**Kick-off: tracked pipe inspection crawler**

Sewer inspection contractors ask us for a tethered, tracked camera crawler for large sewers and culverts. Wheeled machines stop at rubble and broken joints. We expect to build 40 a year. Crews of two work from a van.

**Where it works**
- In round pipes from 600 to 1,000 mm, the lens must be able to sit on the pipe's axis.
- It goes in through a round manhole opening of 600 mm.
- It must climb a 150 mm step and survive slipping 40 mm off a ledge.
- It works in grit and sewage, sealed to IP68 at 10 m of water.

**Driving**
- At least 0.25 m/s, on slopes up to 10 %.
- The tether is 300 m long and drags with up to 120 N.
- Its deck carries a 3 kg instrument.

**Seeing**
- The camera looks squarely at a joint all the way round, and 30° further back.
- The lighting must suit the camera at every height.

**Handling**
- No more than 40 kg without the instrument.
- The van's rack takes 1,200 x 450 mm.
- A dead crawler is dragged out by its tail with 2,000 N.
- A hook lifts it level in the shaft; its lifting point must bear 700 N.
- A crew must change a blown fuse in the van within 15 minutes, with hand tools and without resetting any axis.

**Given interfaces**
- Our winch supplies 300 V DC and two-wire Ethernet through a five-pole M16 x 1.5 bulkhead connector.
- The crawler's loads may use 700 W.

**Cost**
- Aim for €20,000 per crawler in parts and labour, and no more than €15,000 for tooling in total.

Processes and suppliers are open. Please come back with a layout, the loads behind it, and a plain list of what still has to be tested.

---

## What the pipe and the tether ask for

I size everything at the limit: 40 kg plus 3 kg, or 422 N.

- **Pull:** 120 N of tether, 42 N of slope and about 63 N of track losses (15 % assumed) make 225 N. The ground must carry 162 N of that, a friction of 0.39; at 34 kg, without the instrument, it is (120 + 33) / 332 = 0.46.
- **Camera height:** the outermost cleats' corners are rounded to 11.5 mm, about centres 352 mm apart, so the axis of a 600 mm pipe lies √(288.5² − 176²) + 11.5 = 240 mm above the track line. In a 1,000 mm pipe it is 467 mm.
- **Step:** 150 mm is more than a low track can climb alone.
- **Slip:** I estimate 230 N m at an arm's pivot for a 50 mm drop onto the tips, still to be tested.

## Getting over the step and up to the axis

| Choice | Taken | Rejected, and why |
|---|---|---|
| Climbing | Two main tracks and four swinging track arms (flippers) | Plain tracks: the front axle would have to lie above 150 mm, so a round nose would be over 300 mm high, above a small pipe's axis |
| Arm drives | Front and rear pairs, each on one cross shaft | Four separate drives: two more motors, worm sets and drivers, against the €20,000 aim |
| Camera lift | Parallelogram carrying camera and light | Single arm: it would tip the light through the lift's whole 65° |
| Large housings | Milled from stock | Castings: patterns for 40 a year, and the sealing faces still need milling |

The main axles are 420 mm apart and 96 mm high. Each flipper is 210 mm long and swings ±90°. Raised 15°, its tip axle is already 150 mm high. The hull is 120 mm wide; main and flipper tracks lie side by side outside it.

The lift links are 305 mm long and swing from 5° to 70°. That moves the lens by 305 × (sin 70° − sin 5°) = 260 mm, from 220 to 480 mm.

## One axle, two motions

Each hollow shaft turns a main sprocket and a flipper sprocket. The flippers' cross shaft passes through it, so the arms swing while the tracks run. One motor per side drives one axle, and the main track turns the other.

Standing in a round pipe, a quarter of the weight, 105 N, can act at the flipper track's outer edge. The outer of the two 6907 bearings then takes 105 × 142.5 / 20 = 748 N, against a rating of several kN.

| Axis | Needed | Rated |
|---|---|---|
| Track drive, each side | 113 N × 0.082 m = 9.3 N m | 15 N m |
| Flipper pair, half the weight on its tips | 211 N × 0.21 m = 44 N m | 60 N m |
| Lift, with an estimated 3.5 kg head and 1.5 kg of lift | 10.4 + 2.2 = 12.6 N m | 20 N m |
| Camera roll | Balance and seal drag, to be measured | 1 N m |
| Camera tilt | As above | 0.5 N m |

The flipper drive is 900:1: a 30:1 gearhead and a 30-tooth worm wheel. At 60 N m and 20°/s it delivers 21 W. With a worm about half efficient, that asks some 42 W at the gearhead's output, from an 80 W motor. A spring brake holds the arm.

The cross shaft is waisted to 20 mm between its bushes, so that it twists in a drop. If one tip takes the whole 230 N m, the waist sees 146 MPa in shear. The square end sees 4.8 × 230,000 / 16.9³ = 229 MPa, against about 290 MPa for 7075. At the worm wheel, two key seats leave a 15 mm core that alone would see 347 MPa; this section and the wheel's teeth, under 6,100 N, must be worked out before release. Four 4 mm dowels pass the 230 N m to the outer plate. Each bears about 4,000 N on 13 mm², or about 300 MPa. That exceeds the 275 MPa yield of 6061, so these plates are 7075.

Camera roll and tilt use the same motor and a 2:1 gear stage. Roll is endless, through a slip ring; tilt covers ±135°.

## Tracks that keep their length

Each track is cured round a bought endless aramid band, which sets its length. Main tracks have 43 pitches and flipper tracks 26. All eight sprockets are alike, as are all eight large rollers.

The main tracks' upper rollers slide in slotted forks that accept a band 4.7 mm short or 8.5 mm long. A flipper has a tension roller and an eccentric tip axle. Turning that axle half round moves it 2 mm and gives about 4 mm of slack.

## Pieces at 40 a year

| Family | Material | Process, and what it asks |
|---|---|---|
| Hull, housings, brackets, light, camera | 6061-T6 | Milled; rounded pockets, cord grooves in flat faces |
| Outer flipper plates, upper links | 7075-T6 | Milled |
| Hollow and cross shafts | 7075-T6 | Turned; key seats and squares milled |
| Sprockets | 6061-T6 | Milled; pockets open inward to pass mud |
| Tip wheels, tip caps | 6061-T6 | Turned, then milled |
| Tracks | Natural rubber on aramid | Moulded; two moulds |
| Rollers, road wheels, hub sleeves | HDPE | Turned |
| Drive gears, worms | 42CrMo4 | Hobbed or threaded, hardened |
| Small camera gears | Brass | Turned and hobbed |
| Lift shaft, hoop, pins, pivot caps | Stainless 316 | Turned, bent or laser-cut |

I buy motors, gearheads, bronze worm wheels, bearings, seals, gas springs, slip ring, optics, converter and drivers. The track moulds are the only large tools.

## Keeping 10 m of water out

Side plates, lid and housings close on cords in face grooves. Rotating shafts have lip seals, with hardened wear sleeves on the track axles and cross shafts; the camera's tilt trunnions have O-rings. Each side housing's cover is 2 mm thick over a room 68 mm high. At 1 bar it sees about 0.5 × 0.1 × (68 / 2)² = 58 MPa.

## Power and moving cables

A converter on a solid pad of the left side makes 48 V from the tether's 300 V. All loads at their peaks draw 13.8 A, or 662 W. Braking energy goes into a resistor on the right side.

The head's cable leaves a block behind the lift and bows aside between the links. Its lower loop is 236 mm long, of which the lowest lift needs 226. Its upper loop is 151 mm, of which the highest lift needs 146.

## Building it, and reaching a fuse

1. Fit axle cartridges and drive motors to the hull sides. Close the sides round the cross shafts.
2. Lower the lid with the flipper worm drives beneath it. Dowels guide it, and one connector mates on the way down.
3. Fit the control board on the belly cover.
4. Add lift, hoop, gas springs and head.
5. Slide on each main track with its sprockets, then the side housing.
6. Fit the flippers last.

Eight screws release the belly cover with the main fuses and control board. Lid, lift and worm drives stay in place.

## Check against the brief

| Target | Verdict |
|---|---|
| Lens on axis, 600 to 1,000 mm pipe | Met: needs 240 to 467 mm, has 220 to 480 |
| 600 mm manhole | Met: with the lift down, the body's section fits a circle of about 430 mm |
| 1,200 x 450 mm rack | Met: at most about 1,010 x 420 mm |
| 150 mm step | To be tested |
| 40 mm slip | To be tested: in a 50 mm drop the hub's dowels see about 4,000 / 12.6 = 317 MPa in shear, which is a lot for unhardened ISO 2338 pins, so they are hardened ISO 8734 pins |
| 40 kg | To be weighed: specified at 34 kg, from a sum of the pieces |
| 0.25 m/s | Met: 200°/s at 82 mm gives 0.286 m/s |
| 10 % slope with 120 N tether drag | Torque met; grip to be tested, at a friction of 0.46 |
| 3 kg instrument | Missed in part: the screwed deck plate bears 30 N, but has no fixings for the instrument yet; it needs bosses with blind threads, to the buyer's hole pattern |
| Camera view | Angles met: endless roll, ±135° tilt. View missed in part: the front flippers must be raised, and in the largest pipes the crawler hides the floor when looking back. Would a view of that floor with the lift lowered do? |
| Light at every height | Position met: the light rises with the camera and stays level. Brightness isn't shown, and must be tested up to 1,000 mm |
| 700 W; 300 V and Ethernet connector | Connector met: M16 x 1.5 socket in the tail. Power to be measured: 662 W is a calculated peak |
| 2,000 N at the tail | To be tested: an M8 eye's thread would see only 55 MPa, but 2,000 N is above the 1,400 N that DIN 580 allows an M8 eye for lifting. The eye is therefore an M10, allowed 2,300 N, in a boss 25 mm deep |
| 700 N on the hook | To be tested: in a 10 mm rod, legs bending alone would reach about 193 MPa, close to 316's yield of 205 MPa. The rod is 12 mm thick, with the extra on the inside, as the lowered head passes close in front. Its legs alone see 193 × (10 / 12)³ = 112 MPa, and the bow joining them should roughly halve it. Level lifting missed with the hook alone: it pulls 174 mm ahead of the hull's middle, so a line on the tail eye must carry the tail. That line is there anyway: 420 + 2 × 96 = 612 mm of track only passes the manhole nose first. Would two lines do, or must the hoop move back? |
| IP68 at 10 m | To be tested, with wear in grit. Plain lip seals usually take about 0.5 bar, not the 1 bar here: pressure-rated seals or a nitrogen pressure must be specified first |
| Fuse in 15 minutes | To be timed, with refilling the hull with dry nitrogen through its tail valve; the head board's two fuses are under the head's lid. Missed for the converter's own input fuse, which is potted in; a 300 V DC fuse on the belly cover must blow before it. The control board, 142 x 62 mm in a hatch of 148 x 66 mm, leaves no room beside it, so the fuse's place, its leads and a rating that blows first have still to be worked out. No axis needs resetting: flippers and lift have absolute encoders, roll and tilt find zero themselves |
| €20,000, €15,000 tooling | Not costed; paired flippers, shared sprockets and rollers, and milling from stock serve it; parts, labour and moulds must be priced before release |

Trade-offs I accept, except where marked open:

- Paired flippers can't level the crawler sideways.
- There is no slip clutch, so it must be lowered from anything over 50 mm.
- Open: the track drives have no parking brake; without power the tether holds the crawler on a slope. On a climb, where the tether trails below, the track losses must hold it: about 63 N against 42 N of slope, still to be tested. If they can't, the drive motors need brakes.
- Open: with the lift fully down, the camera stands ahead of the flippers and meets a wall first; the blow's load on neck and lift has to be worked out.
- Open: the head's cable bends as tightly as 3.6 diameters, too tight for most moving cables; it needs a cable rated for that, or wider loops.
- Changing a main track means taking off both flippers on that side.

Open points, not yet in the model that follows:

- Release waits for the deck bosses, which need the buyer's hole pattern, for the 300 V fuse, the shaft seals and the head's cable, and for the open sums, prices and answers above.
- To be tested: step, slip, grip, holding on a climb, tail eye, hoop, seals, wear, light, power, weight, camera roll and tilt torque, fuse change.

design.py (build123d, millimetres) builds the pieces and their assembly, and ends with product, the parts list, where each made piece names the folder of its shop programs. Part 1 of 5:

FILE: design.py
"""Tethered pipe inspection crawler: two main tracks, four flippers, a parallelogram lift, a roll-tilt camera and a six-lamp light.

x runs across the crawler to its left side, y to the rear, z up from the floor.
"""
import math
from collections import defaultdict
from functools import cache

from build123d import *


# ---------------------------------------------------------------- axes
AXLE_Y, AXLE_Z = 210, 96
FLIPPER_LENGTH, FLIPPER_SWING = 210, 90
MAIN_X, FLIPPER_X = 94, 158                         # middle planes of the tracks
LIFT_PIVOT, LOWER_PIVOT = (85, 234), (33, 208)      # (y, z) of the links' feet
LINK_LENGTH, LIFT_ANGLE, LIFT_RANGE = 305, 46, (5, 70)
ROLL_Z, TILT_Y, TILT_SWING = 413, -383, 135

# ---------------------------------------------------------------- fasteners, fits and seals
PITCH = {2: 0.4, 2.5: 0.45, 3: 0.5, 4: 0.7, 5: 0.8, 6: 1, 8: 1.25, 10: 1.5, 12: 1.5, 16: 1.5}
CLEARANCE = {2: 2.4, 2.5: 2.9, 3: 3.4, 4: 4.5, 5: 5.5, 6: 6.6}
CAP_HEAD = {2: 3.8, 2.5: 4.5, 3: 5.5, 4: 7, 5: 8.5}             # ISO 4762
HEX_KEY = {2: 1.5, 2.5: 2, 3: 2.5, 4: 3, 5: 4, 6: 5}
SUNK_HEAD = 2.24                                                # ISO 10642, times the size
BEARINGS = {"6907": (35, 55, 10), "6901": (12, 24, 6), "6807": (35, 47, 7), "7003": (17, 35, 10), "7201": (12, 32, 10),
            "7000": (10, 26, 8), "6804": (20, 32, 7), "6801": (12, 21, 5)}
SLIP, GROUND, RUN, PRESS, EASY = 0.03, 0.05, 0.06, 0.03, 0.1    # on the diameter; GROUND: off drawn bar
COAT = 0.05                                                     # what hard anodising of shaft and hub takes from a fit
SWELL, END_PLAY = 0.2, 0.3                                      # play of polyethylene on a pin; end play of what turns between faces
CORD, CORD_DEPTH, CORD_LANDS = 1.5, 1.2, (0.8, 3.2)             # square cord in a face groove round a room
SEAL_CORD, SEAL_DEPTH, SEAL_LANDS = 1.5, 1.15, (0.8, 2.8)       # O-ring in a narrower face groove, squeezed by 0.35
DOWEL_D, DOWEL_LENGTH = 4, 10
DOWEL_FLOAT = 0.5                                               # of two dowels that locate a piece, one has so much room each way in a slot
EDGE_BREAK = 0.3                                                # on square edges that a hand meets, where the piece isn't tumbled

# ---------------------------------------------------------------- hull
HULL_X, HULL_Y, HULL_BOTTOM, DECK_Z, NOSE_CUT = 60, 282, 41, 186, 39
FRAME_X, FRAME_Y, FRAME_BOTTOM, FRAME_TOP, FRAME_CUT = 52, 278, 43, 181, 38
WALL, FRAME_RAIL, NOSE_RIM, SCREW_EDGE, BOSS_D = 4, 12, 6, 4.5, 13
HATCH_X, HATCH_Y, BELLY_RELIEF = 40, 256, 1
END_SCREW_Z, TOW_BOSS_D, TOW_BOSS_X, TAIL_WALL = 125, 42, 14, 7
BELLY_X, BELLY_Y, BELLY_RIM, BELLY_COVER = 33, 74, 13, 3        # a hatch in the floor; its cover carries the control board and the fuses
BELLY_SEAT_Z, BELLY_BOSS_Y, CONTROL_Z = FRAME_BOTTOM + BELLY_RELIEF, 28, 49
BELLY_SCREWS = [(a * x, b * y) for x, y in ((BELLY_X + 7, BELLY_BOSS_Y), (24, BELLY_Y + 7)) for a in (1, -1) for b in (1, -1)]
BRIDGE_X, BRIDGE_YS, BRIDGE_TOP = 44, (-11, 21), 154            # a bridge under the lid carries the hull's half of the lid's connector
CONNECTOR_FLANGE, CONNECTOR_HOOD, CONNECTOR_SCREWS = (67, 15.4), (53, 14), [(s * 61.1 / 2, 0) for s in (1, -1)]    # D-sub of 50 ways, IEC 60807-3
TOP_SCREWS = [(s * y, FRAME_TOP - SCREW_EDGE) for s in (1, -1) for y in (40, 120, 200, FRAME_Y - SCREW_EDGE)]
END_SCREWS = [(s * (FRAME_Y - SCREW_EDGE), z) for s in (1, -1) for z in (END_SCREW_Z, 83)]
FLOOR_SCREWS = [(y, FRAME_BOTTOM + SCREW_EDGE) for y in (-238, -160, -80, 0, 80, 160, 238)]
SIDE_SCREWS = TOP_SCREWS + END_SCREWS + FLOOR_SCREWS
SIDE_DOWELS = [(y, FRAME_TOP - SCREW_EDGE) for y in (-180, 220)]
LID_SCREW_X, LID_PAD_Z = 46, 173
LID_SCREWS = [(s * x, y) for s in (1, -1) for x, y in ((LID_SCREW_X, -254), (LID_SCREW_X, -168), (LID_SCREW_X, -84), (25, -265.5), (25, 265.5))]
LIFT_SCREWS = [(s * LID_SCREW_X, y) for s in (1, -1) for y in (0, 140, 235)]    # through the lift housing and the lid
LID_DOWELS = [(LID_SCREW_X, -10), (-LID_SCREW_X, 250)]          # they locate both the lid and the lift housing on the frame
LID_RELIEFS = ((-125, 55), (112, 160))                          # the lid is thinned only where no drive or hoop bears on it
LID_SOCKETS = {"head": (-29.5, 172), "lift": (-29.5, 232)}      # M12 sockets under the rear deck
SIDE_SKIN_X, SIDE_PAD_X, RIB_WIDTH = 58, 48, 8
SIDE_PORTS, SIDE_PORT_D = [(y, AXLE_Z) for y in (-104, 104)], 24        # cable ways to the side housing
RESISTOR_AT = (120, 68)                                         # the brake resistor gives its heat to the hull's side
CONVERTER_BASE, CONVERTER_BODY = (142, 61), (116, 61, 13)       # its whole base lies on a solid pad of the left side
SIDE_STUD, LID_STUD = (125, 112), (0, 20)                       # earth studs, on faces that the anodising leaves bare
FRAME_STUDS = {"tether": (27, 15), "left": (9, 15), "lid": (-9, 15), "right": (-27, 15)}        # on the bridge
WALL_CLIP_YS, WALL_CLIP_Z = {"left": (226, 180, 134), "right": (-226, -134)}, 162       # they keep the tail's leads off the gears
LID_CLIP = (-34, 140)
TAIL_PORT_X, TAIL_PORT_Z = 31, 152                              # tether socket, rear camera, fill valve

# ---------------------------------------------------------------- side housings, rollers and road wheels
POD_Y, POD_HALF, POD_X, COVER_X = 130, 38, 120, 126
POD_RIBS = (-125, -66, 0, 66, 125)
POD_SCREWS = [(y, AXLE_Z + s * (POD_HALF - SCREW_EDGE)) for y in POD_RIBS for s in (1, -1)]
POD_HOLDERS, POD_HOLDER_X = [(y, AXLE_Z) for y in (POD_RIBS[0], POD_RIBS[-1])], 105     # two screws keep the housing on when its cover is off
POD_DOWELS = [(s * 116.5, AXLE_Z - s * (POD_HALF - SCREW_EDGE)) for s in (1, -1)]
POD_FIX_Y, POD_FIX_X = 109, 19                                  # screws of forks and rail
MODULE_YS, MODULE_PITCH = POD_RIBS[1:4], 38                     # drivers in the side housing
CONVERTER_HOLES = [(y, s * 25) for y in (POD_RIBS[1], POD_RIBS[3]) for s in (1, -1)]
CONVERTER_SCREWS = [(y, AXLE_Z + v) for y, v in CONVERTER_HOLES]
ROLLER_D, ROLLER_WIDTH, ROLLER_SPAN, ROLLER_BORE = 80, 30, 52, 10
HUMP_Y, HUMP_Z = 113, 187                                       # axes of the upper rollers
FORK_WIDTH, FORK_POST, FORK_TOP, FORK_TRAVEL = 22, 6, 207, (181.5, 196)         # it takes a main track 4.7 short or 8.5 long
FORK_BASE, FORK_RECESS, FORK_RECESS_Z = 6.5, 4, 160             # set lowest, the roller still clears the fork's base
NUT_WIDTH, NUT_TAIL, NUT_SHOULDER = 9.6, 15, (4, 2.5)           # a shoulder screw in the nut's tail keeps it in the inner post's slot
ROAD_D, ROAD_PIN, ROAD_YS = 36, 6, (-119, -60, 0, 60, 119)
RAIL_Y, RAIL_PLATE, RAIL_WEB, RAIL_BOTTOM = 127, 5, 3, 26
RAIL_RELIEF = 3.5                                               # a bevel inside each cheek keeps it 4 from the track's lugs
RAIL_WINDOWS, RAIL_WINDOW = (-89.5, -30, 30, 89.5), (42, 30.5, 52.5)

# ---------------------------------------------------------------- tracks and sprockets
TRACK_WIDTH, CARCASS, CORD_LINE = 60, 6.5, 4
BAND_WIDTH, BAND = 48, 1                            # the aramid band on the cord line
BAND_PIN, BAND_PIN_REACH = 2.5, 11                  # the mould's pins carry the band's edges and draw out along the axle, leaving holes
CLEAT_HEIGHT, CLEAT_LENGTH = 11.5, 10.5
LUG_X, LUG_HEIGHT, LUG_LENGTH = 15.5, 11, 6.5
LUG_SHIFT = 4.2                                     # the two rows of lugs are staggered so that the mould opens
TOOTH_WIDTH, TOOTH_HEIGHT, TOOTH_ROOT, TOOTH_TIP = 16, 4.5, 8, 5        # drive teeth between the lugs
MAIN_PITCHES, FLIPPER_PITCHES = 43, 26
SPROCKET_R, SPROCKET_TEETH, SPROCKET_RIM_R, SPROCKET_HUB = 78, 16, 71.5, 20
SPOKES, SPOKE_WIDTH, SPOKE_DEPTH = 6, 7, 8
RING_R, RING_THICK, RING_SCREW_R = 66, 4, 73.5
POCKET_WIDTH, FLANGE_R = 13, 74.5                   # the sprocket's pockets, and the inside of the flange behind them
TIP_R, TIP_TEETH, TIP_WIDTH, TIP_RIM_R = 47.7, 10, 42, 40.2      # on the cord line its notches have the track's pitch, 32.48
TIP_NOTCH = (16, 20)                                # flared, so that the lugs roll in and out
GROOVE_WIDTH, GROOVE_DEPTH, ROLLER_GROOVE = 20, 5.5, 20         # let the drive teeth pass the wheels and rollers

# ---------------------------------------------------------------- axles and track drives (places along x)
HOLLOW_D, HOLLOW_FROM, HOLLOW_TO, THRUST_WASHER = 35, 17, 171.2, 0.5
MAIN_BEARING_XS, CARRIER_FROM, CARRIER_TO = (40, 60), 36, 81
AXLE_SEAL, WEAR_SLEEVE = (35, 47, 4.5), 0.5                     # seals stand in pairs, with grease between them, on sleeves that add so much to the diameter
CARRIER_D, CARRIER_FLANGE, CARRIER_PCD, CARRIER_RING_X = 62, (82, 5), 72, 53
HUB_KEY, HUB_KEY_SEAT = (8, 5, 16), 2.5                         # DIN 6885-3
GEAR_X, GEAR_WIDTH, GEAR_HUB_X = 29, 10, 21
DRIVE_MODULE, GEAR_TEETH, PINION_TEETH, PINION_WIDTH = 2, 42, 21, 12
PINION_Y = AXLE_Y - DRIVE_MODULE * (GEAR_TEETH + PINION_TEETH) / 2
DRIVE_FACE_X, DRIVE_PCD, DRIVE_PILOT, DRIVE_SHAFT = 14, 35, 25, 12
DRIVE_FEET = [(PINION_Y + a * 5.5, AXLE_Z + b * 30) for a in (1, -1) for b in (1, -1)]
RING_XS = (GEAR_HUB_X - 1.6, MAIN_X - SPROCKET_HUB / 2 - 1.6, FLIPPER_X + SPROCKET_HUB / 2)     # DIN 471 grooves, 1.6 wide
KEY_XS = (GEAR_X + 1, MAIN_X, FLIPPER_X - 2)
CROSS_D, CROSS_KEY, CROSS_KEY_SEAT, CROSS_KEY_ANGLE = 22, 6, 3.5, 45    # DIN 6885-1
CROSS_SQUARE = 17                                               # the ends of the cross shafts, ISO 5211
BUSH_D, BUSH_LENGTH, CROSS_SEAL = 26, 16, (22, 28, 4)

# Worm drives. span: half the room between the bearings; foot: from the worm's axis to the bracket's seat.
# The bearings are angular-contact ones, face to face. Each stack is measured, and shims behind the motor's spigot set it to 0 to 0.05 of play.
WORM_SHIM = 0.5
FLIPPER_WORM = dict(module=2.5, teeth=30, d=28, length=36, face=18, outside=81, span=28, near="7003", far="7201", half=22,
                    plate=21.5, flange=17, flange_screw=4, tang=5, web=7, screws=(17.5, 22.5), screw=4, dowels=22, shim=25)
LIFT_WORM = dict(module=1.5, teeth=32, d=18, length=22, face=14, outside=51.5, span=20, near="7000", far="7000", half=15,
                 plate=14, flange=11, flange_screw=2.5, tang=3, web=4, screws=(10.5, 14.5), screw=3, dowels=15, shim=19)
for _drive in (FLIPPER_WORM, LIFT_WORM):
    _drive["helix"] = math.degrees(math.asin(_drive["module"] / _drive["d"]))
    _drive["lead"] = math.pi * _drive["module"] / math.cos(math.radians(_drive["helix"]))
    _drive["distance"] = round((_drive["lead"] * _drive["teeth"] / math.pi + _drive["d"]) / 2, 2)
    _drive["motor"] = _drive["span"] + BEARINGS[_drive["near"]][2] + WORM_SHIM + 2
FLIPPER_WORM["foot"] = LID_PAD_Z - AXLE_Z - FLIPPER_WORM["distance"]
LIFT_WORM["foot"] = LIFT_PIVOT[1] - LIFT_WORM["distance"] - DECK_Z
WORM_PAD = 41                                                   # the lid's pad reaches over both posts of a bracket
BACKLASH = 0.1                                                  # times the module

# ---------------------------------------------------------------- flippers (u along the arm from its pivot, v up)
PLATE, PLATE_R = 6, 32.5
PLATE_X = FLIPPER_X + ROLLER_SPAN / 2                           # inner face of the outer plate
TENSION_U, TENSION_SLOT, PEAK_V = 120, (14, 41), 52
TAPER = math.asin((SPROCKET_R - TIP_R) / FLIPPER_LENGTH)
TENSION_V = (SPROCKET_R - TENSION_U * math.sin(TAPER) - ROLLER_D / 2) / math.cos(TAPER)
WINDOW_US, WINDOW_VS = ((28, 106), (133, 184)), ((3, 25.5), (-25.5, -3))
PLATE_HOLES, INNER_PLATE_HOLES = ([(u, 29) for u in us] for us in ((33, 100, 176), (100, 143, 176)))
TIE_WIDTH, TIE_V, TIE_THICK, TIE_PITCH = 26, -27.5, 8, 17
HUB_PCD, HUB_D, HUB_LENGTH, SLEEVE_D = 42, 54, 12, 43
HUB_DOWEL_PCD, HUB_DOWEL_DEPTH = 29, 4                          # four dowels take the torque from the hub to the plate
HUB_DOWEL_ZONE = 0.02                                           # their holes' position; they are pressed into the hub and slip into the plate
HUB_HOLE_D, CAP_D, CAP_LENGTH, CAP_PCD, CAP_SQUARE = 7.5, 20, 10, 12, 4.2
TIP_PCD, TIP_PILOT, TIP_BEARING_Z = 25, 8, 7
TIP_THROW = 1       # the tip axle is eccentric: turned half round, it gives the track 4 of slack; the roller takes up 4 either way
SLIDER_SPIGOT = (6, 6)                                          # the tension axle's outer end is a piece of its own
TIP_CAP_D, TIP_CAP_PCD, TIP_CAP_PILOT, TIP_AXLE_END = 50, 40, 30, -20

# ---------------------------------------------------------------- lift
LIFT_X, LIFT_FRONT, LIFT_REAR, LIFT_NOSE_Z, LIFT_TOP, LIFT_FLANGE = 42, -20, 260, 227, 236, 5
BARREL_D, BARREL_BORE, BARREL_PCD, BARREL_CAP = 66, 52, 58.5, 5
LIFT_SHAFT_D, LIFT_KEY, LIFT_KEY_SEAT, LIFT_HUB = 16, 5, 3, 20
REAR_DECK_X, REAR_DECK_FRONT, REAR_DECK = 45, 128, 4
REAR_DECK_SCREWS = [(s * 38.5, y) for s in (1, -1) for y in (132, 194, 256)]
BLOCK_X, BLOCK_FRONT, BLOCK_REAR, BLOCK_TOP, BLOCK_LEAN, BLOCK_PORT_Y, BLOCK_PORT_D = 20, 135, 167, 268, 20, 155, 13
BLOCK_SCREWS = [(s * 12, y) for s in (1, -1) for y in (143.5, 158.5)]
UPPER_X, LOWER_X, LINK_THICK, LINK_WIDTH, JOG = 48, 52.5, 8, 18, 12
UPPER_JOG, LOWER_JOG = 272, 234
JOG_FLUTE, JOG_FLUTE_RUN = 5, (3.5, 10)                         # down the middle of the upper link's step
UPPER_GROOVES, LOWER_GROOVES = range(130, 181, 10), range(119, 180, 10)
UPPER_BEVELS, LOWER_BEVELS = ((84, 112), (205, 262)), ((52, 82), (205, 226))
PIVOT_D, PIVOT_BUSH_D, PIVOT_FLANGE, PIVOT_THREAD = 10, 12, 1, 10
CROSS_PLATE_US, CROSS_PLATE_SCREWS, CLIP_AT, CLIP_TAB = (181, 217), (192.5, 205.5), (24, 199), 9
SPRING_X, SPRING_U, SPRING_FOOT, SPRING_PIN = 34.5, 120, (-228, 203), 6
SPRING_D, SPRING_TUBE, SPRING_ROD, SPRING_EYE = 15, 170, 155, 7.8
SPRING_STROKE, SPRING_LONGEST = 120, 313                        # the lift uses 198 to 308 between the pins
CLEVIS_GAP, CLEVIS_EAR, CLEVIS_SCREWS = 8, 4, [(SPRING_X - 3, SPRING_FOOT[0] + s * 14) for s in (1, -1)]
HOOP_Y, HOOP_R, HOOP_ROD, HOOP_TOP, HOOP_BAR_Z = -174, 24, 12, 281, 221
HOOP_BASE_X, HOOP_BASE_Y, HOOP_BASE_TOP, HOOP_FOOT_Z = 20, 41, 204, 194
HOOP_PLAY = 0.6                                                 # the sockets take the scatter of the bent legs
HOOP_SCREWS = [(a * 14, HOOP_Y + b * 33) for a in (1, -1) for b in (1, -1)]


def along_link(foot, u):
    """(y, z) of the point u up a lift link."""
    return foot[0] - u * math.cos(math.radians(LIFT_ANGLE)), foot[1] + u * math.sin(math.radians(LIFT_ANGLE))


HEAD_PIVOT, HEAD_LOWER_PIVOT = along_link(LIFT_PIVOT, LINK_LENGTH), along_link(LOWER_PIVOT, LINK_LENGTH)
SPRING_HEAD = along_link(LIFT_PIVOT, SPRING_U)

# ---------------------------------------------------------------- head and light
HEAD_X, HEAD_FRONT, HEAD_REAR, HEAD_BOTTOM, HEAD_TOP, HEAD_LID = 27, -243, -114, 369, 487, 3
HEAD_CHIN_Y, HEAD_TAIL_Z, HEAD_LEDGE_Z, HEAD_MOTOR_Y, HEAD_ROOM_X = -196, 440, 462, -229, 19
HEAD_LID_SCREWS = [(s * 23.8, y) for s in (1, -1) for y in (-233, -178, -119)]
HEAD_BOARD_SCREWS = [(s * 14.5, y) for s in (1, -1) for y in (-206, -136)]
HEAD_GLAND, CHIN_GLAND, HEAD_WIRE_WAY = (-14, 473), (14, 392), (11, -221.5)
ELBOW_RISE, ELBOW_REACH = 7, 16                                 # an elbow gland keeps the lamps' cable ahead of the lower link's sweep
HEAD_BELLY_Z, BUFFER_AT, BUFFER = 415, (-12, -179), (15, 30)    # the buffer lands on the deck a degree under the lift's range
HOME_SCREW_Z, HOME_SWITCH, MAGNET = 390, (10, 4), (3, 2)        # a Hall switch finds the upright camera by a magnet in the roll gear
FRONT_PLATE, FRONT_SCREWS = 6, [(x, z) for x in (-19, 0, 19) for z in (376, 472.5)]
NOSE_Y, NECK_BEARING_YS = -272, (-266, -250)
SHELF_X, SHELF_Y, SHELF_TOP, JAW_WIDTH, JAW_TOP, JAW_YS = 33, -274, 372, 9, 382, (-254, -261)
LIGHT_R, LIGHT_Z, LIGHT_TOP, LIGHT_GAP, LIGHT_NOTCH_Z = 76, 384, 473, 32, 362
LIGHT_FRONT, LIGHT_SEAM, LIGHT_STEP, LIGHT_BACK, LIGHT_INSET = -248.5, -223, -218, -208, 1
LAMP_R, LAMP_TOP_Z, LAMP_BORE, LAMP_MOUTH, LAMP_LIP, LED_PCD = 54, 447, 35, 33, 3, 13
GLASS_D, GLASS, LAMP_SEAT_D, LAMP_SHOULDER = 35, 2.5, 37.4, 1.5     # water presses each glass onto a shoulder; an O-ring seals its edge
PRY_ZS, PRY_ANGLE = (424.5, 393), 49                            # small holes in the seam round the light
LAMPS = [(s * LAMP_R, LAMP_TOP_Z) for s in (1, -1)] + [
    (LAMP_R * math.sin(math.radians(a)), LIGHT_Z - LAMP_R * math.cos(math.radians(a))) for a in (-74, -26, 26, 74)]
LIGHT_SCREWS = [(s * x, z) for s in (1, -1) for x, z in
                [(x, z) for x in (37.5, 70.5) for z in (463, 424.5, 393)] + [(9.5, 355), (9.5, 314), (52.5, 338.5)]]
LIGHT_FIX = [(s * 38, z) for s in (1, -1) for z in (405, 441)]
LIGHT_GLAND, LIGHT_GLAND_SUNK = (LAMP_R, CHIN_GLAND[1]), 5
LAMP_BOARD_WIDTH, BOARD, LAMP_PAD = 20, 1.6, 0.5
LAMP_BOW = LAMP_R * math.pi / 2                                 # half the length of the lamp board's bow
LAMP_FIXINGS = [(0, 6.5)] + [(k * s, n) for s, n in ((47, -6.5), (86, 6.5), (131, -6.5)) for k in (1, -1)]      # along and across the board


def on_strip(s, n=0.0):
    """A place on the lamp board. s: along it from its lowest point; n: outward from its middle."""
    if abs(s) > LAMP_BOW:
        return math.copysign(LAMP_R + n, s), abs(s) - LAMP_BOW
    return (LAMP_R + n) * math.sin(s / LAMP_R), -(LAMP_R + n) * math.cos(s / LAMP_R)


LAMP_BOARD_HOLES = [on_strip(s, n) for s, n in LAMP_FIXINGS]
LAMP_BOARD_SCREWS = [(x, LIGHT_Z + v) for x, v in LAMP_BOARD_HOLES]

# ---------------------------------------------------------------- camera (z from the roll axis)
CAMERA_X, CAMERA_Z, CAMERA_FLAT_Z, CAMERA_BEVEL = 46, 35, 23.5, 30
CAMERA_CORNER_X = CAMERA_X - (CAMERA_Z - CAMERA_FLAT_Z) * math.tan(math.radians(CAMERA_BEVEL))
CAMERA_FRONT, POST_Y, FORK_ROOT, CAMERA_SEAM, CAMERA_BACK = -422, -409, -332, -301, -297
CHEEK_IN, CHEEK_OUT, CHAMBER_Z = 29, 37, 26
COVER_SCREWS = [(y, s * 30) for y in (-404, -355.5, -307) for s in (1, -1)]
BACK_SCREWS = [(a * 12, b * 31) for a in (1, -1) for b in (1, -1)] + [(34, 0), (-34, 0)]
PAD_THICK, PAD_SCREWS, CAMERA_VALVE = 6, [(37, 12.5), (37, -12.5)], (-21, -315)
NECK_LIP_SEAL = (24, 32, 4)
NECK_D, NECK_BORE, NECK_PCD, NECK_END, SLIP_RING_D = 20, 10, 22, -228.5, 12.5
LENS_X, LENS_Z, LENS_FRONT, LENS_REAR, LENS_FLOOR, LENS_WALL = 28, 34, -415, -357, -366, 7.5
BEZEL_X, BEZEL, WINDOW_D, WINDOW_CLEAR = 24, 4.5, 32, 29
PORT_SEAT, PORT_D = 3.3, 5                                      # window, spots and lasers go in from outside, onto shoulders
SPOTS, SPOT_D = [(a * 16.5, b * 17.5) for a in (1, -1) for b in (1, -1)], 8
LASERS, LASER_D = [(0, 27.5), (0, -27.5)], 6
BEZEL_SCREWS = [(a * 13, b * 28) for a in (1, -1) for b in (1, -1)]
ZOOM_SCREWS = [(0, 20), (0, -20)]
SMALL_GEAR, SMALL_PINION, SMALL_WIDTH = 36, 18, 4               # module 1
SMALL_DISTANCE = (SMALL_GEAR + SMALL_PINION) / 2
IDLER_Y = TILT_Y + SMALL_GEAR
TILT_MOTOR_Y, TILT_GEAR_X = IDLER_Y + SMALL_DISTANCE, CHEEK_OUT + 1
SERVO_SHAFT, SERVO_FLAT, SERVO_REACH, SERVO_SCREW, SERVO_PILOT = 4, 1.5, 13, 5.5, 6     # a D shaft
TRUNNION_D, TRUNNION_SEAT, TILT_WIRE_WAY = 12, 11, (-318, 14)
TRUNNION_TANG, TANG_LENGTH, TRUNNION_FLAT = 9, 2.5, 3.5         # one flat clocks the drive trunnion to the lens block and to its gear
STOP_R, STOP_PIN, STOP_LENGTH, STOP_BEYOND = 13.5, 3, 8, 2      # the tilt finds its zero at a stop so many degrees past its range

# ================================================================ sketches and features
CUT = Mode.SUBTRACT
FACING = {"+X": Plane.YZ, "-X": Plane((0, 0, 0), (0, 1, 0), (-1, 0, 0)), "-Y": Plane.XZ,
          "+Y": Plane((0, 0, 0), (1, 0, 0), (0, 1, 0)), "+Z": Plane.XY, "-Z": Plane((0, 0, 0), (1, 0, 0), (0, 0, -1))}


def on_x(x):
    """Sketch plane (y, z); extrusions run to the left."""
    return Plane.YZ.offset(x)


def on_y(y):
    """Sketch plane (x, z); extrusions run to the front."""
    return Plane.XZ.offset(-y)


def on_z(z):
    return Plane.XY.offset(z)


def spots(way, level, points=((0, 0),)):
    """Places on a face that looks along way; each has its z pointing out of that face."""
    k = "XYZ".index(way[1])
    return [Pos(*p[:k], level, *p[k:]) * FACING[way].location for p in points]


def circle_of(d, count, start=0.0, centre=(0, 0)):
    turns = [math.radians(start + 360 * k / count) for k in range(count)]
    return [(centre[0] + d / 2 * math.cos(t), centre[1] + d / 2 * math.sin(t)) for t in turns]


def mirrored(half):
    """A whole outline from its half on the positive side of the first coordinate."""
    return [*half, *((-u, v) for u, v in reversed(half))]


def polygon(*points):
    with BuildSketch() as shape:
        Polygon(*points, align=None)
    return shape.sketch


def rectangle(u0, u1, v0, v1, r=0):
    with BuildSketch() as shape:
        with Locations(((u0 + u1) / 2, (v0 + v1) / 2)):
            RectangleRounded(abs(u1 - u0), abs(v1 - v0), r) if r else Rectangle(abs(u1 - u0), abs(v1 - v0))
    return shape.sketch


def square(across, r=0):
    return rectangle(-across / 2, across / 2, -across / 2, across / 2, r)


def discs(d, points=((0, 0),)):
    with BuildSketch() as shape:
        with Locations(*points):
            Circle(d / 2)
    return shape.sketch


def slot(a, b, width):
    with BuildSketch() as shape:
        with Locations(((a[0] + b[0]) / 2, (a[1] + b[1]) / 2)):
            SlotCenterToCenter(math.dist(a, b), width, rotation=math.degrees(math.atan2(b[1] - a[1], b[0] - a[0])))
    return shape.sketch


def around(shape, count, start=0.0):
    """A polar pattern of a sketch."""
    return Sketch() + [Rot(0, 0, start + 360 * k / count) * shape for k in range(count)]


def rounded(shape, outer=0, inner=0):
    """The sketch with its sharp outer corners, its sharp inner corners or both rounded."""
    faces = []
    for face in shape.faces():
        for radius, convex in ((outer, True), (inner, False)):
            corners = []
            for vertex in face.vertices() if radius else []:
                at = Vector(vertex)
                ways = [(1 - 2 * end) * edge.tangent_at(end) for edge in face.edges() for end in (0, 1) if (edge.position_at(end) - at).length < 1e-4]
                middle = ways[0] + ways[1]
                if middle.length > 0.02 and face.is_inside(at + middle.normalized() * 0.05) == convex:
                    corners.append(vertex)
            face = face.fillet_2d(radius, corners) if corners else face
        faces.append(face if face.normal_at().Z > 0 else -face)
    return Sketch(faces)


def windows_between(hub_d, rim_d, spokes, width, r, bosses=()):
    """The openings of a spoked wheel; the first spoke lies along x."""
    bars = around(rectangle(0, rim_d, -width / 2, width / 2), spokes)
    return rounded(discs(rim_d) - [discs(hub_d), bars, *bosses], outer=r)


def grown(shape, by):
    face = Face(shape.face().outer_wire().offset_2d(by))
    return Sketch([face if face.normal_at().Z > 0 else -face])


def cord_groove(room):
    return grown(room, CORD_LANDS[1]) - grown(room, CORD_LANDS[0])


def seal_groove(room):
    return grown(room, SEAL_LANDS[1]) - grown(room, SEAL_LANDS[0])


def oblong(length, width):
    """A round-ended shape about the origin, its length along the first coordinate."""
    return slot(((width - length) / 2, 0), ((length - width) / 2, 0), width)


def hull_of_circles(circles, by=0):
    """The outline that a belt takes round circles (u, v, radius), given anticlockwise; by grows it."""
    return Sketch([Face(belt_line(circles, by))])


def belt_line(circles, by=0):
    """That outline as a wire, from the start of the run that leaves the first circle."""
    runs = []
    for (u0, v0, r0), (u1, v1, r1) in zip(circles, circles[1:] + circles[:1]):
        runs.append(math.atan2(v1 - v0, u1 - u0) - math.acos((r0 - r1) / math.hypot(u1 - u0, v1 - v0)))

    def rim(k, angle):
        u, v, r = circles[k % len(circles)]
        return u + (r + by) * math.cos(angle), v + (r + by) * math.sin(angle)

    edges = []
    for k, (leave, after) in enumerate(zip(runs, runs[1:] + runs[:1])):
        wrap = (after - leave) % math.tau
        edges += [Edge.make_line(rim(k, leave), rim(k + 1, leave)),
                  Edge.make_three_point_arc(rim(k + 1, leave), rim(k + 1, leave + wrap / 2), rim(k + 1, after))]
    return Wire(edges)


def teeth_outline(module, teeth):
    """Involute teeth of 20 degrees, the first along x."""
    pitch, pressure = module * teeth / 2, math.radians(20)
    base, tip, root = pitch * math.cos(pressure), pitch + module, pitch - 1.25 * module

    def half(r):
        roll = math.acos(min(base / r, 1))
        return (math.pi - 2 * BACKLASH) / (2 * teeth) + math.tan(pressure) - pressure - math.tan(roll) + roll

    def at(r, angle):
        return r * math.cos(angle), r * math.sin(angle)

    low, edges, step = max(base, root), [], math.tau / teeth
    flank = (low, (low + tip) / 2, tip)
    for turn in (k * step for k in range(teeth)):
        edges += [Edge.make_three_point_arc(*(at(r, turn + s * half(r)) for r in flank)) for s in (-1, 1)]
        edges += [Edge.make_line(at(root, turn + s * half(low)), at(low, turn + s * half(low))) for s in (-1, 1) if low > root]
        edges += [Edge.make_three_point_arc(at(tip, turn - half(tip)), at(tip, turn), at(tip, turn + half(tip))),
                  Edge.make_three_point_arc(at(root, turn + half(low)), at(root, turn + step / 2), at(root, turn + step - half(low)))]
    face = Face(Wire(edges))
    return face if face.normal_at().Z > 0 else -face


def stepped(start, outside, inside=(), edge=0.5):
    """Half section of a turned piece along z. outside, inside: (diameter, z where it ends), from start on; ends and mouths are chamfered by edge."""
    def side(steps, sign):
        points, z = [], start
        for d, end in steps:
            points, z = points + [(d / 2, z), (d / 2, end)], end
        (r0, z0), (r1, z1) = points[0], points[-1]
        first = [(r0 + sign * edge, z0), (r0, z0 + edge)] if r0 and edge else points[:1]
        last = [(r1, z1 - edge), (r1 + sign * edge, z1)] if r1 and edge else points[-1:]
        return first + points[1:-1] + last
    inner = side(inside or [(0, outside[-1][1])], 1)
    return Plane.XZ * polygon(*side(outside, -1), *reversed(inner))


def sink(places, section):
    """Cuts a round feature, given as (radius, depth) from its mouth down, at each place."""
    with BuildPart() as tool:
        revolve(Plane.XZ * polygon((0, -section[0][1]), *((r, -depth) for r, depth in section), (0, -section[-1][1])), Axis.Z)
    add([place * tool.part for place in places], mode=CUT)


def drill(places, d, depth, mouth=0):
    sink(places, [(d / 2 + mouth, 0), (d / 2, mouth), (d / 2, depth)] if mouth else [(d / 2, 0), (d / 2, depth)])


def hole_and_slot(places, depth, mouth):
    """Seats for a pair of dowels: the hole locates the piece, and the slot, which points at the hole, clocks it."""
    hole, far = places
    drill([hole], DOWEL_D, depth, mouth)
    seat, width = Plane(far.position, hole.position - far.position, Plane(far).z_dir), DOWEL_D + SLIP
    ends = (-DOWEL_FLOAT, 0), (DOWEL_FLOAT, 0)
    extrude(seat * slot(*ends, width), -depth, mode=CUT)
    extrude(seat.offset(-mouth) * slot(*ends, width), mouth, taper=-45, mode=CUT)


def tap(places, size, grip):
    """Blind threads for a screw that goes grip deep."""
    pitch = PITCH[size]
    full = round(grip + 1.7 * pitch, 1)
    sink(places, [(size / 2, 0), (size / 2, full), ((size - pitch) / 2, full), ((size - pitch) / 2, full + round(1.7 * pitch, 1))])


def clear(places, size, depth):
    drill(places, CLEARANCE[size], depth)


def countersink(places, size, depth):
    head, hole = SUNK_HEAD * size / 2, CLEARANCE[size] / 2
    sink(places, [(head, 0), (hole, head - hole), (hole, depth)])


def counterbore(places, size, sunk, depth):
    head, hole = round(CAP_HEAD[size] + 0.4, 1) / 2, CLEARANCE[size] / 2
    sink(places, [(head, 0), (head, sunk), (hole, sunk), (hole, depth)])


def keyway(width, to):
    return rectangle(0, to, -width / 2, width / 2)


def key_seat(r, z0, z1, width, depth, turn=0):
    """Cuts a round-ended seat for a parallel key in a shaft along z."""
    extrude(Rot(0, 0, turn) * (on_x(r - depth) * slot((0, z0 + width / 2), (0, z1 - width / 2), width)), depth + 1, mode=CUT)


def rim_edges(part, axis, end):
    """The outer edges of the piece's first or last face along an axis."""
    faces = part.faces().filter_by(axis).group_by(axis)[end]
    return [edge for face in faces for edge in face.outer_wire().edges()]


# ================================================================ hull
@cache
def hull_room():
    y, low = FRAME_Y - WALL, FRAME_BOTTOM + WALL
    cut = FRAME_CUT - WALL / 2
    room = polygon(*mirrored([(y - cut, low), (y, low + cut), (y, FRAME_TOP - FRAME_RAIL)])) - rectangle(FRAME_Y - TAIL_WALL, FRAME_Y, END_SCREW_Z, FRAME_TOP)
    belly = [(s * BELLY_BOSS_Y, FRAME_BOTTOM + SCREW_EDGE) for s in (1, -1)]
    return rounded(room - discs(BOSS_D, END_SCREWS + FLOOR_SCREWS + belly), outer=8.5)


def frame_boss(shape):
    """What a shape adds to the inside of the frame, blended into its wall."""
    return hull_room() - rounded(hull_room() - shape, outer=8.5)


def hatch():
    return rectangle(-HATCH_X, HATCH_X, -HATCH_Y, HATCH_Y, 10.5)


def belly_hatch():
    return rectangle(-BELLY_X, BELLY_X, -BELLY_Y, BELLY_Y, 6.5)


def belly_outline(play=0.0):
    x, y = BELLY_X + BELLY_RIM + play, BELLY_Y + BELLY_RIM + play
    return rectangle(-x, x, -y, y, 10.5 + play)


@cache
def make_hull_frame():
    with BuildPart() as frame:
        rim = FRAME_Y - NOSE_RIM
        outline = mirrored([(FRAME_Y - FRAME_CUT, FRAME_BOTTOM), (FRAME_Y, FRAME_BOTTOM + FRAME_CUT), (FRAME_Y, DECK_Z - 2),
                            (FRAME_Y - 2, DECK_Z), (rim, DECK_Z), (rim, FRAME_TOP)])
        extrude(on_x(0) * (polygon(*outline) - hull_room()), FRAME_X, both=True)
        extrude(on_x(0) * frame_boss(discs(TOW_BOSS_D, END_SCREWS[:1])), TOW_BOSS_X, both=True)
        extrude(on_x(0) * frame_boss(rectangle(*BRIDGE_YS, BRIDGE_TOP - WALL, FRAME_TOP)), BRIDGE_X, both=True)
        extrude(on_z(FRAME_TOP) * hatch(), BRIDGE_TOP - FRAME_TOP, mode=CUT)
        extrude(on_z(FRAME_TOP) * cord_groove(hatch()), -CORD_DEPTH, mode=CUT)
        extrude(on_z(BRIDGE_TOP) * oblong(*(size + 1 for size in CONNECTOR_HOOD)), -WALL, mode=CUT)
        drill(spots("+Z", BRIDGE_TOP, [*CONNECTOR_SCREWS, *FRAME_STUDS.values()]), 3, WALL)
        for way, s in (("+X", 1), ("-X", -1)):
            extrude(on_x(s * FRAME_X) * cord_groove(hull_room()), -s * CORD_DEPTH, mode=CUT)
            tap(spots(way, s * FRAME_X, SIDE_SCREWS), 4, 8)
            drill(spots(way, s * FRAME_X, [(s * y, z) for y, z in SIDE_DOWELS]), DOWEL_D, 6.5, 0.3)
        tap(spots("+Z", FRAME_TOP, LID_SCREWS + LIFT_SCREWS), 4, 7)
        drill(spots("+Z", FRAME_TOP, LID_DOWELS), DOWEL_D, 6.5, 0.3)
        # belly hatch: its cover lies in a shallow seat, flush with the hull's sides
        extrude(on_z(FRAME_BOTTOM) * belly_outline(0.2), BELLY_RELIEF, mode=CUT)
        extrude(on_z(FRAME_BOTTOM) * belly_hatch(), SCREW_EDGE + BOSS_D / 2, mode=CUT)
        extrude(on_z(BELLY_SEAT_Z) * cord_groove(belly_hatch()), CORD_DEPTH, mode=CUT)
        tap(spots("-Z", BELLY_SEAT_Z, BELLY_SCREWS), 4, 5)
        # beyond it the floor is thinned between its ribs, and the ribs clear of the nose slopes are hollow
        reach, ribs = HATCH_X - 2, [y for y, _ in FLOOR_SCREWS[-2:]]
        for s in (1, -1):
            fields = [rectangle(-reach, reach, s * (y0 + 6), s * (y1 - 6), 10.5) for y0, y1 in zip((BELLY_Y + BELLY_RIM - 2, ribs[0]), ribs)]
            extrude(on_z(FRAME_BOTTOM) * Sketch(fields), BELLY_RELIEF, mode=CUT)
            extrude(on_z(FRAME_BOTTOM) * Pos(0, s * ribs[0]) * oblong(2 * reach, 6.4), 7.5, mode=CUT)
        # tail: tether socket, rear camera, fill valve and tow eye
        drill(spots("+Y", FRAME_Y, [(TAIL_PORT_X, TAIL_PORT_Z), (-TAIL_PORT_X, TAIL_PORT_Z)]), 16, 16)
        drill(spots("+Y", FRAME_Y, [(0, TAIL_PORT_Z)]), 5, 10)
        tap(spots("+Y", FRAME_Y, [(0, END_SCREW_Z)]), 10, 17)
    return frame.part


@cache
def make_belly_cover():
    bottom = BELLY_SEAT_Z - BELLY_COVER
    with BuildPart() as cover:
        extrude(on_z(bottom) * belly_outline(), BELLY_COVER)
        chamfer(rim_edges(cover, Axis.Z, 0), 0.8)
        extrude(on_z(BELLY_SEAT_Z) * rectangle(-21, 21, -BELLY_Y + 4, BELLY_Y - 4, 8.5), -1, mode=CUT)
        extrude(on_z(BELLY_SEAT_Z) * discs(7, CONTROL_SCREWS), CONTROL_Z - BELLY_SEAT_Z)        # posts hold the board 5 off the metal
        countersink(spots("-Z", bottom, BELLY_SCREWS), 4, BELLY_COVER)
        tap(spots("+Z", CONTROL_Z, CONTROL_SCREWS), 3, 4.4)
    return cover.part


def hull_side_plate(side, cold_plate, fixings):
    """cold_plate: what stays solid between the ribs; fixings: the M3 threads of what this side carries."""
    axles = [(s * AXLE_Y, AXLE_Z) for s in (1, -1)]
    with BuildPart() as wall:
        outline = mirrored([(HULL_Y - NOSE_CUT, HULL_BOTTOM), (HULL_Y, HULL_BOTTOM + NOSE_CUT), (HULL_Y, DECK_Z - 3), (HULL_Y - 3, DECK_Z)])
        extrude(on_x(FRAME_X) * polygon(*outline), HULL_X - FRAME_X)
        chamfer(rim_edges(wall, Axis.X, -1), 1.5)
        # inside: a thin skin between ribs and the pads of the axles, the drive, the dowels and the cable clips
        low, high, top = FRAME_BOTTOM + 11.5, AXLE_Z + POD_HALF, FRAME_TOP - FRAME_RAIL - 1
        pads = discs(CARRIER_FLANGE[0], axles) + [rectangle(y - RIB_WIDTH / 2, y + RIB_WIDTH / 2, low, high, 1) for y in POD_RIBS[:-1]]
        pads += rectangle(POD_RIBS[-1] - RIB_WIDTH / 2, PINION_Y + 12, low, high, 1) - rectangle(POD_RIBS[-1] + 5, AXLE_Y, AXLE_Z - 24, AXLE_Z + 24)
        pads += [cold_plate, rectangle(POD_RIBS[0], POD_DOWELS[1][0] + 5, high - 9.5, high, 1), rectangle(POD_DOWELS[0][0] - 5.5, POD_RIBS[-1], low, low + 13, 1)]
        pads = rounded(pads, inner=4.5)
        clips = [(y, WALL_CLIP_Z - CLIP_TAB) for y in WALL_CLIP_YS[side]]
        end = FRAME_Y - TAIL_WALL - WALL - 2
        field = polygon(*mirrored([(AXLE_Y, low + 1.5), (AXLE_Y, 124), (end, 124), (end, top)])) - [slot(at, (at[0], top), 9) for at in clips]
        extrude(on_x(FRAME_X) * rounded(field - pads, outer=4.5), SIDE_SKIN_X - FRAME_X, mode=CUT)
        extrude(on_x(SIDE_PAD_X) * pads, SIDE_SKIN_X - SIDE_PAD_X)
        drill(spots("+X", HULL_X, axles), CARRIER_D, HULL_X - SIDE_PAD_X, 1)
        drill(spots("+X", HULL_X, SIDE_PORTS), SIDE_PORT_D, HULL_X - SIDE_SKIN_X, 0.5)
        countersink(spots("+X", HULL_X, SIDE_SCREWS), 4, HULL_X - FRAME_X)
        tap(spots("+X", HULL_X, POD_SCREWS + [p for axle in axles for p in circle_of(CARRIER_PCD, 6, 0, axle)]), 4, 8)
        tap(spots("+X", HULL_X, [(y, AXLE_Z + s * MODULE_PITCH / 2) for y in MODULE_YS for s in (1, -1)] + POD_HOLDERS), 3, 5)
        drill(spots("+X", HULL_X, POD_DOWELS), DOWEL_D, 6.5, 0.3)
        tap(spots("-X", SIDE_PAD_X, DRIVE_FEET), 4, 6)
        tap(spots("-X", SIDE_PAD_X, [*fixings, SIDE_STUD]), 3, 6.5)
        tap(spots("-X", FRAME_X, clips), 3, 4.8)
        hole_and_slot(spots("-X", FRAME_X, SIDE_DOWELS[::-1]), 5, 0.3)
    return wall.part


@cache
def make_hull_side():
    """The left side, which cools the converter."""
    half = CONVERTER_BODY[1] / 2
    return hull_side_plate("left", rectangle(MODULE_YS[0], MODULE_YS[-1], AXLE_Z - half, AXLE_Z + half), CONVERTER_SCREWS)


@cache
def make_right_hull_side():
    """The right side, which cools the brake resistor."""
    y, z = RESISTOR_AT
    return hull_side_plate("right", rectangle(y - 9, POD_RIBS[-1], FRAME_BOTTOM + 11.5, z + 16, 1), [RESISTOR_AT])


def bracket_dowels(drive, y):
    return [(0, y + s * drive["dowels"]) for s in (1, -1)]


def bracket_screws(drive, y):
    across, along = drive["screws"]
    return [(a * across, y + b * along) for a in (1, -1) for b in (1, -1)]

@cache
def make_deck_lid():
    with BuildPart() as lid:
        end = FRAME_Y - NOSE_RIM - 0.2
        extrude(on_z(FRAME_TOP) * rectangle(-FRAME_X + 0.1, FRAME_X - 0.1, -end, end, 1), DECK_Z - FRAME_TOP)
        # pads for the worm brackets, the clevises and the hoop
        front = rectangle(-22, 22, -AXLE_Y - WORM_PAD, -AXLE_Y + WORM_PAD, 5) + rectangle(-36.5, 36.5, -AXLE_Y - WORM_PAD, SPRING_FOOT[0] + 20, 5)
        pads = rounded(front, inner=6.5) + rectangle(-22, 22, AXLE_Y - WORM_PAD, AXLE_Y + WORM_PAD, 5) + rectangle(-15, 15, LIFT_PIVOT[0] - 19.5, LIFT_PIVOT[0] + 19.5, 5)
        clip_screw = (LID_CLIP[0] + CLIP_TAB, LID_CLIP[1])
        pads += [discs(10, [(x, y) for x, y in HOOP_SCREWS if y > HOOP_Y] + CONNECTOR_SCREWS + [LID_STUD]), slot(LID_CLIP, clip_screw, 9)]
        lands = [slot(at, (math.copysign(FRAME_X, at[0]), at[1]), 11) for at in (*CONNECTOR_SCREWS, clip_screw)]
        reliefs = Sketch([rectangle(-HATCH_X + 2, HATCH_X - 2, *ys) for ys in LID_RELIEFS]) - lands
        extrude(on_z(FRAME_TOP) * rounded(reliefs, outer=6.5), 2.5, mode=CUT)
        extrude(on_z(LID_PAD_Z) * pads, DECK_Z - LID_PAD_Z - 1)
        countersink(spots("+Z", DECK_Z, LID_SCREWS), 4, DECK_Z - FRAME_TOP)
        clear(spots("+Z", DECK_Z, LIFT_SCREWS), 4, DECK_Z - FRAME_TOP)
        hole_and_slot(spots("-Z", FRAME_TOP, LID_DOWELS), DECK_Z - FRAME_TOP, 0.3)
        drill(spots("+Z", DECK_Z, LID_SOCKETS.values()), 12, DECK_Z - FRAME_TOP)
        tap(spots("+Z", DECK_Z, HOOP_SCREWS + [(s * x, y) for x, y in CLEVIS_SCREWS for s in (1, -1)]), 4, 7)
        tap(spots("+Z", DECK_Z, bracket_screws(LIFT_WORM, LIFT_PIVOT[0])), 3, 6.6)
        drill(spots("+Z", DECK_Z, bracket_dowels(LIFT_WORM, LIFT_PIVOT[0])), DOWEL_D, 6.5, 0.3)
        tap(spots("-Z", LID_PAD_Z, CONNECTOR_SCREWS + [LID_STUD, clip_screw]), 3, 5)
        for y, x in ((AXLE_Y, 14), (-AXLE_Y, 9)):       # the front pocket keeps clear of the hoop's threads
            extrude(on_z(LID_PAD_Z) * rectangle(-x, x, y - 16, y + 16, 4.5), FRAME_TOP - LID_PAD_Z, mode=CUT)
            tap(spots("-Z", LID_PAD_Z, bracket_screws(FLIPPER_WORM, y)), 4, 7)
            drill(spots("-Z", LID_PAD_Z, bracket_dowels(FLIPPER_WORM, y)), DOWEL_D, 6.5, 0.3)
    return lid.part


# ================================================================ side housings and what they carry
def pod_outline():
    return rectangle(-POD_Y, POD_Y, AXLE_Z - POD_HALF, AXLE_Z + POD_HALF, 3)


@cache
def pod_room():
    room = rectangle(-POD_Y + WALL, POD_Y - WALL, AXLE_Z - POD_HALF + WALL, AXLE_Z + POD_HALF - WALL)
    corners = [slot((math.copysign(POD_FIX_Y, y), z), (math.copysign(POD_Y, y), z), BOSS_D + 2) for y, z in POD_SCREWS if abs(y) > POD_FIX_Y]
    return rounded(room - discs(BOSS_D + 0.6, [p for p in POD_SCREWS if abs(p[0]) < POD_FIX_Y] + POD_HOLDERS) - corners, outer=6.5)


def pod_fixings(ys=(POD_FIX_Y, -POD_FIX_Y)):
    return [(MAIN_X + s * POD_FIX_X, y) for y in ys for s in (1, -1)]


@cache
def make_side_housing():
    with BuildPart() as housing:
        extrude(on_x(HULL_X) * (pod_outline() - pod_room()), POD_X - HULL_X)
        extrude(on_x(HULL_X) * cord_groove(pod_room()), CORD_DEPTH, mode=CUT)
        extrude(on_x(POD_X) * cord_groove(pod_room()), -CORD_DEPTH, mode=CUT)
        clear(spots("+X", POD_X, POD_SCREWS), 4, POD_X - HULL_X)
        counterbore(spots("+X", POD_X, POD_HOLDERS), 3, POD_X - POD_HOLDER_X, POD_X - HULL_X)
        hole_and_slot(spots("-X", HULL_X, POD_DOWELS), 5, 0.3)
        # the floor is thinned between the screws
        fields = [rectangle(HULL_X + 6, POD_X - 6, s * y0, s * y1, 6.5) for y0, y1 in ((6, 60), (72, 102)) for s in (1, -1)]
        extrude(on_z(AXLE_Z - POD_HALF) * Sketch(fields), WALL / 2, mode=CUT)
        corners = [rectangle(MAIN_X - 14, MAIN_X + 14, s * (POD_FIX_Y - 3), s * (POD_FIX_Y + 12), 6.5) for s in (1, -1)]
        extrude(on_z(AXLE_Z - POD_HALF) * Sketch(corners), 2 * SCREW_EDGE, mode=CUT)
        tap(spots("+Z", AXLE_Z + POD_HALF, pod_fixings()), 4, 7)
        tap(spots("-Z", AXLE_Z - POD_HALF, pod_fixings()), 4, 7)
    return housing.part


@cache
def make_side_cover():
    with BuildPart() as cover:
        extrude(on_x(POD_X) * pod_outline(), COVER_X - POD_X)
        chamfer(rim_edges(cover, Axis.X, -1), 1.5)
        extrude(on_x(POD_X) * pod_room(), 4, mode=CUT)
        counterbore(spots("+X", COVER_X, POD_SCREWS), 4, 4, COVER_X - POD_X)
    return cover.part


ROAD_Z = AXLE_Z - SPROCKET_R + ROAD_D / 2


@cache
def make_roller_rail():
    top, half = AXLE_Z - POD_HALF, RAIL_HALF
    length, low, high = RAIL_WINDOW
    with BuildPart() as rail:
        side = rectangle(-RAIL_Y, RAIL_Y, RAIL_BOTTOM, top + 10, 6) & rectangle(-RAIL_Y, RAIL_Y, 0, top)
        extrude(on_x(MAIN_X) * (side - [rectangle(y - length / 2, y + length / 2, low, high, 4.5) for y in RAIL_WINDOWS]), half, both=True)
        chamfer([edge for k in (0, -1) for wire in rail.faces().sort_by(Axis.X)[k].inner_wires() for edge in wire.edges()], 0.8)
        inner = ROLLER_SPAN / 2
        channel = mirrored([(inner + RAIL_RELIEF, RAIL_BOTTOM), (inner, RAIL_BOTTOM + RAIL_RELIEF), (inner, top - RAIL_WEB)])
        extrude(on_y(0) * Pos(MAIN_X, 0) * polygon(*channel), POD_Y, both=True, mode=CUT)
        extrude(on_z(top) * rectangle(MAIN_X - 20, MAIN_X + 20, -96, 96, 8.5), -RAIL_WEB, mode=CUT)
        drill(spots("+X", MAIN_X + half, [(y, ROAD_Z) for y in ROAD_YS]), ROAD_PIN, 2 * half)
        clear(spots("+Z", top, pod_fixings()), 4, RAIL_WEB)
    return rail.part


@cache
def make_roller_fork():
    foot, inner = AXLE_Z + POD_HALF, ROLLER_SPAN / 2
    with BuildPart() as fork:
        outline = rectangle(MAIN_X - inner - FORK_POST, MAIN_X + inner + FORK_POST, foot, FORK_TOP)
        gap = rectangle(MAIN_X - inner, MAIN_X + inner, foot + FORK_BASE, FORK_TOP + 10, 3.2)
        extrude(on_y(HUMP_Y) * (outline - gap), FORK_WIDTH / 2, both=True)
        chamfer(rim_edges(fork, Axis.X, 0) + rim_edges(fork, Axis.X, -1), 1)
        # the nut's shoulder screw rests in the foot of the slot, with the nut's thread where the roller goes in
        low, high = (HUMP_Y, FORK_TRAVEL[0] - NUT_TAIL + (CLEARANCE[5] - NUT_SHOULDER[0]) / 2), (HUMP_Y, FORK_TRAVEL[1])
        extrude(on_x(MAIN_X) * slot(low, high, CLEARANCE[5]), inner + FORK_POST, both=True, mode=CUT)
        for s in (1, -1):
            extrude(on_x(MAIN_X + s * (inner + FORK_POST)) * slot((HUMP_Y, FORK_RECESS_Z), high, 10), -s * FORK_RECESS, mode=CUT)
        countersink(spots("+Z", foot + FORK_BASE, pod_fixings([POD_FIX_Y])), 4, FORK_BASE)
    return fork.part


@cache
def make_fork_nut():
    with BuildPart() as nut:
        extrude(slot((0, 0), (0, NUT_TAIL), NUT_WIDTH), FORK_RECESS)
        drill(spots("+Z", FORK_RECESS), 5, FORK_RECESS)
        drill(spots("+Z", FORK_RECESS, [(0, NUT_TAIL)]), 3, FORK_RECESS)
    return nut.part


def grooved_roller(d, depth, hub, pin):
    face, groove, end = ROLLER_WIDTH / 2, GROOVE_WIDTH / 2, ROLLER_SPAN / 2 - END_PLAY
    with BuildPart() as roller:
        revolve(stepped(-end, [(hub, -face), (d, -groove), (d - 2 * depth, groove), (d, face), (hub, end)], [(pin + SWELL, end)]), Axis.Z)
    return roller.part


@cache
def make_roller():
    return grooved_roller(ROLLER_D, ROLLER_GROOVE, 16, ROLLER_BORE)


@cache
def make_road_wheel():
    return grooved_roller(ROAD_D, GROOVE_DEPTH, 11, ROAD_PIN)


RAIL_HALF = ROLLER_SPAN / 2 + RAIL_PLATE


def road_pin_section(raised=0.0):
    return stepped(-RAIL_HALF, [(ROAD_PIN, ROLLER_SPAN / 2 + 0.5), (ROAD_PIN + raised, RAIL_HALF)] if raised else [(ROAD_PIN, RAIL_HALF)])


@cache
def make_road_wheel_pin():
    """A knurl raises its outer end, which bites into the rail."""
    with BuildPart() as pin:
        revolve(road_pin_section(2 * PRESS), Axis.Z)
    return pin.part


@cache
def make_roller_axle():
    with BuildPart() as axle:
        revolve(stepped(-ROLLER_SPAN / 2, [(ROLLER_BORE - GROUND, ROLLER_SPAN / 2)], [(5.3, ROLLER_SPAN / 2)], 0.3), Axis.Z)
    return axle.part


# ================================================================ tracks and sprockets
MAIN_LOOP = [(-AXLE_Y, 0, SPROCKET_R), (AXLE_Y, 0, SPROCKET_R), (HUMP_Y, HUMP_Z - AXLE_Z, ROLLER_D / 2), (-HUMP_Y, HUMP_Z - AXLE_Z, ROLLER_D / 2)]
FLIPPER_LOOP = [(0, 0, SPROCKET_R), (FLIPPER_LENGTH, 0, TIP_R)]
MAIN_TRACK, FLIPPER_TRACK = (MAIN_LOOP, MAIN_PITCHES, (0, 2 * HUMP_Z)), (FLIPPER_LOOP, FLIPPER_PITCHES, (-2 * SPROCKET_R, 0))


def track_stations(loop, pitches, first, shift=0.0):
    """A plane at each pitch of a track, on its inner face: x outward, y along the axles, z along the track."""
    line = belt_line(loop, CORD_LINE)
    start = line.param_at_point(line.closest_points(Vertex(*first, 0))[0])
    planes = []
    for k in range(pitches):
        place = (start + (k + shift) / pitches) % 1
        at, way = line.position_at(place), line.tangent_at(place)
        out = Vector(way.Y, -way.X, 0)
        planes.append(Plane(at - out * CORD_LINE, out, way))
    return planes


@cache
def track_blocks():
    """The cleat, a lug and the drive tooth of one pitch, each sunk into the carcass."""
    edge, top = TRACK_WIDTH / 2 - 0.5, CARCASS + CLEAT_HEIGHT
    with BuildPart() as cleat:
        extrude(rectangle(-top, top, -edge, edge, CLEAT_HEIGHT) & rectangle(CARCASS / 2, top, -edge, edge), CLEAT_LENGTH / 2, both=True)
    with BuildPart() as lug:
        with BuildSketch(on_z(-LUG_SHIFT)):
            with BuildLine():
                Polyline((0, edge), (2, edge), (2, LUG_X), (-LUG_HEIGHT, LUG_X), (-LUG_HEIGHT, LUG_X + 2.5))
                RadiusArc((-LUG_HEIGHT, LUG_X + 2.5), (0, edge), 18)
            make_face()
        extrude(amount=LUG_LENGTH / 2, both=True)
    with BuildPart() as tooth:
        flank = [(2, TOOTH_ROOT / 2), (0, TOOTH_ROOT / 2), (-TOOTH_HEIGHT, TOOTH_TIP / 2)]
        extrude(Plane.XZ * polygon(*flank, *((u, -v) for u, v in reversed(flank))), TOOTH_WIDTH / 2, both=True)
    return cleat.part, lug.part, tooth.part


def track_band(loop):
    """The endless aramid band that gives a track its length"""
    with BuildPart() as band:
        extrude(hull_of_circles(loop, CORD_LINE + BAND / 2) - hull_of_circles(loop, CORD_LINE - BAND / 2), BAND_WIDTH / 2, dir=(0, 0, 1), both=True)
    return band.part


def track(loop, pitches, first_cleat):
    """An endless track round axles along z, moulded round its band."""
    cleat, lug, tooth = track_blocks()
    with BuildPart() as belt:
        extrude(hull_of_circles(loop, CARCASS) - hull_of_circles(loop), TRACK_WIDTH / 2, dir=(0, 0, 1), both=True)
        add([plane * block for plane in track_stations(loop, pitches, first_cleat) for block in (cleat, lug, Rot(180, 0, 0) * lug)]
            + [plane * tooth for plane in track_stations(loop, pitches, first_cleat, 0.5)])
        under_band = [(CORD_LINE - BAND_PIN / 2, 0)]
        pins = spots("+Y", TRACK_WIDTH / 2, under_band) + spots("-Y", -TRACK_WIDTH / 2, under_band)
        drill([plane * pin for plane in track_stations(loop, pitches, first_cleat) for pin in pins], BAND_PIN, BAND_PIN_REACH)
        add(track_band(loop), mode=CUT)
    return belt.part


@cache
def make_main_track():
    return track(*MAIN_TRACK)


@cache
def make_flipper_track():
    return track(*FLIPPER_TRACK)


HUB_KEYWAY = HOLLOW_D / 2 - HUB_KEY_SEAT + HUB_KEY[1] + 0.2
RING_SCREWS = circle_of(2 * RING_SCREW_R, 4, 45)
RING_Z = ROLLER_WIDTH / 2 - RING_THICK
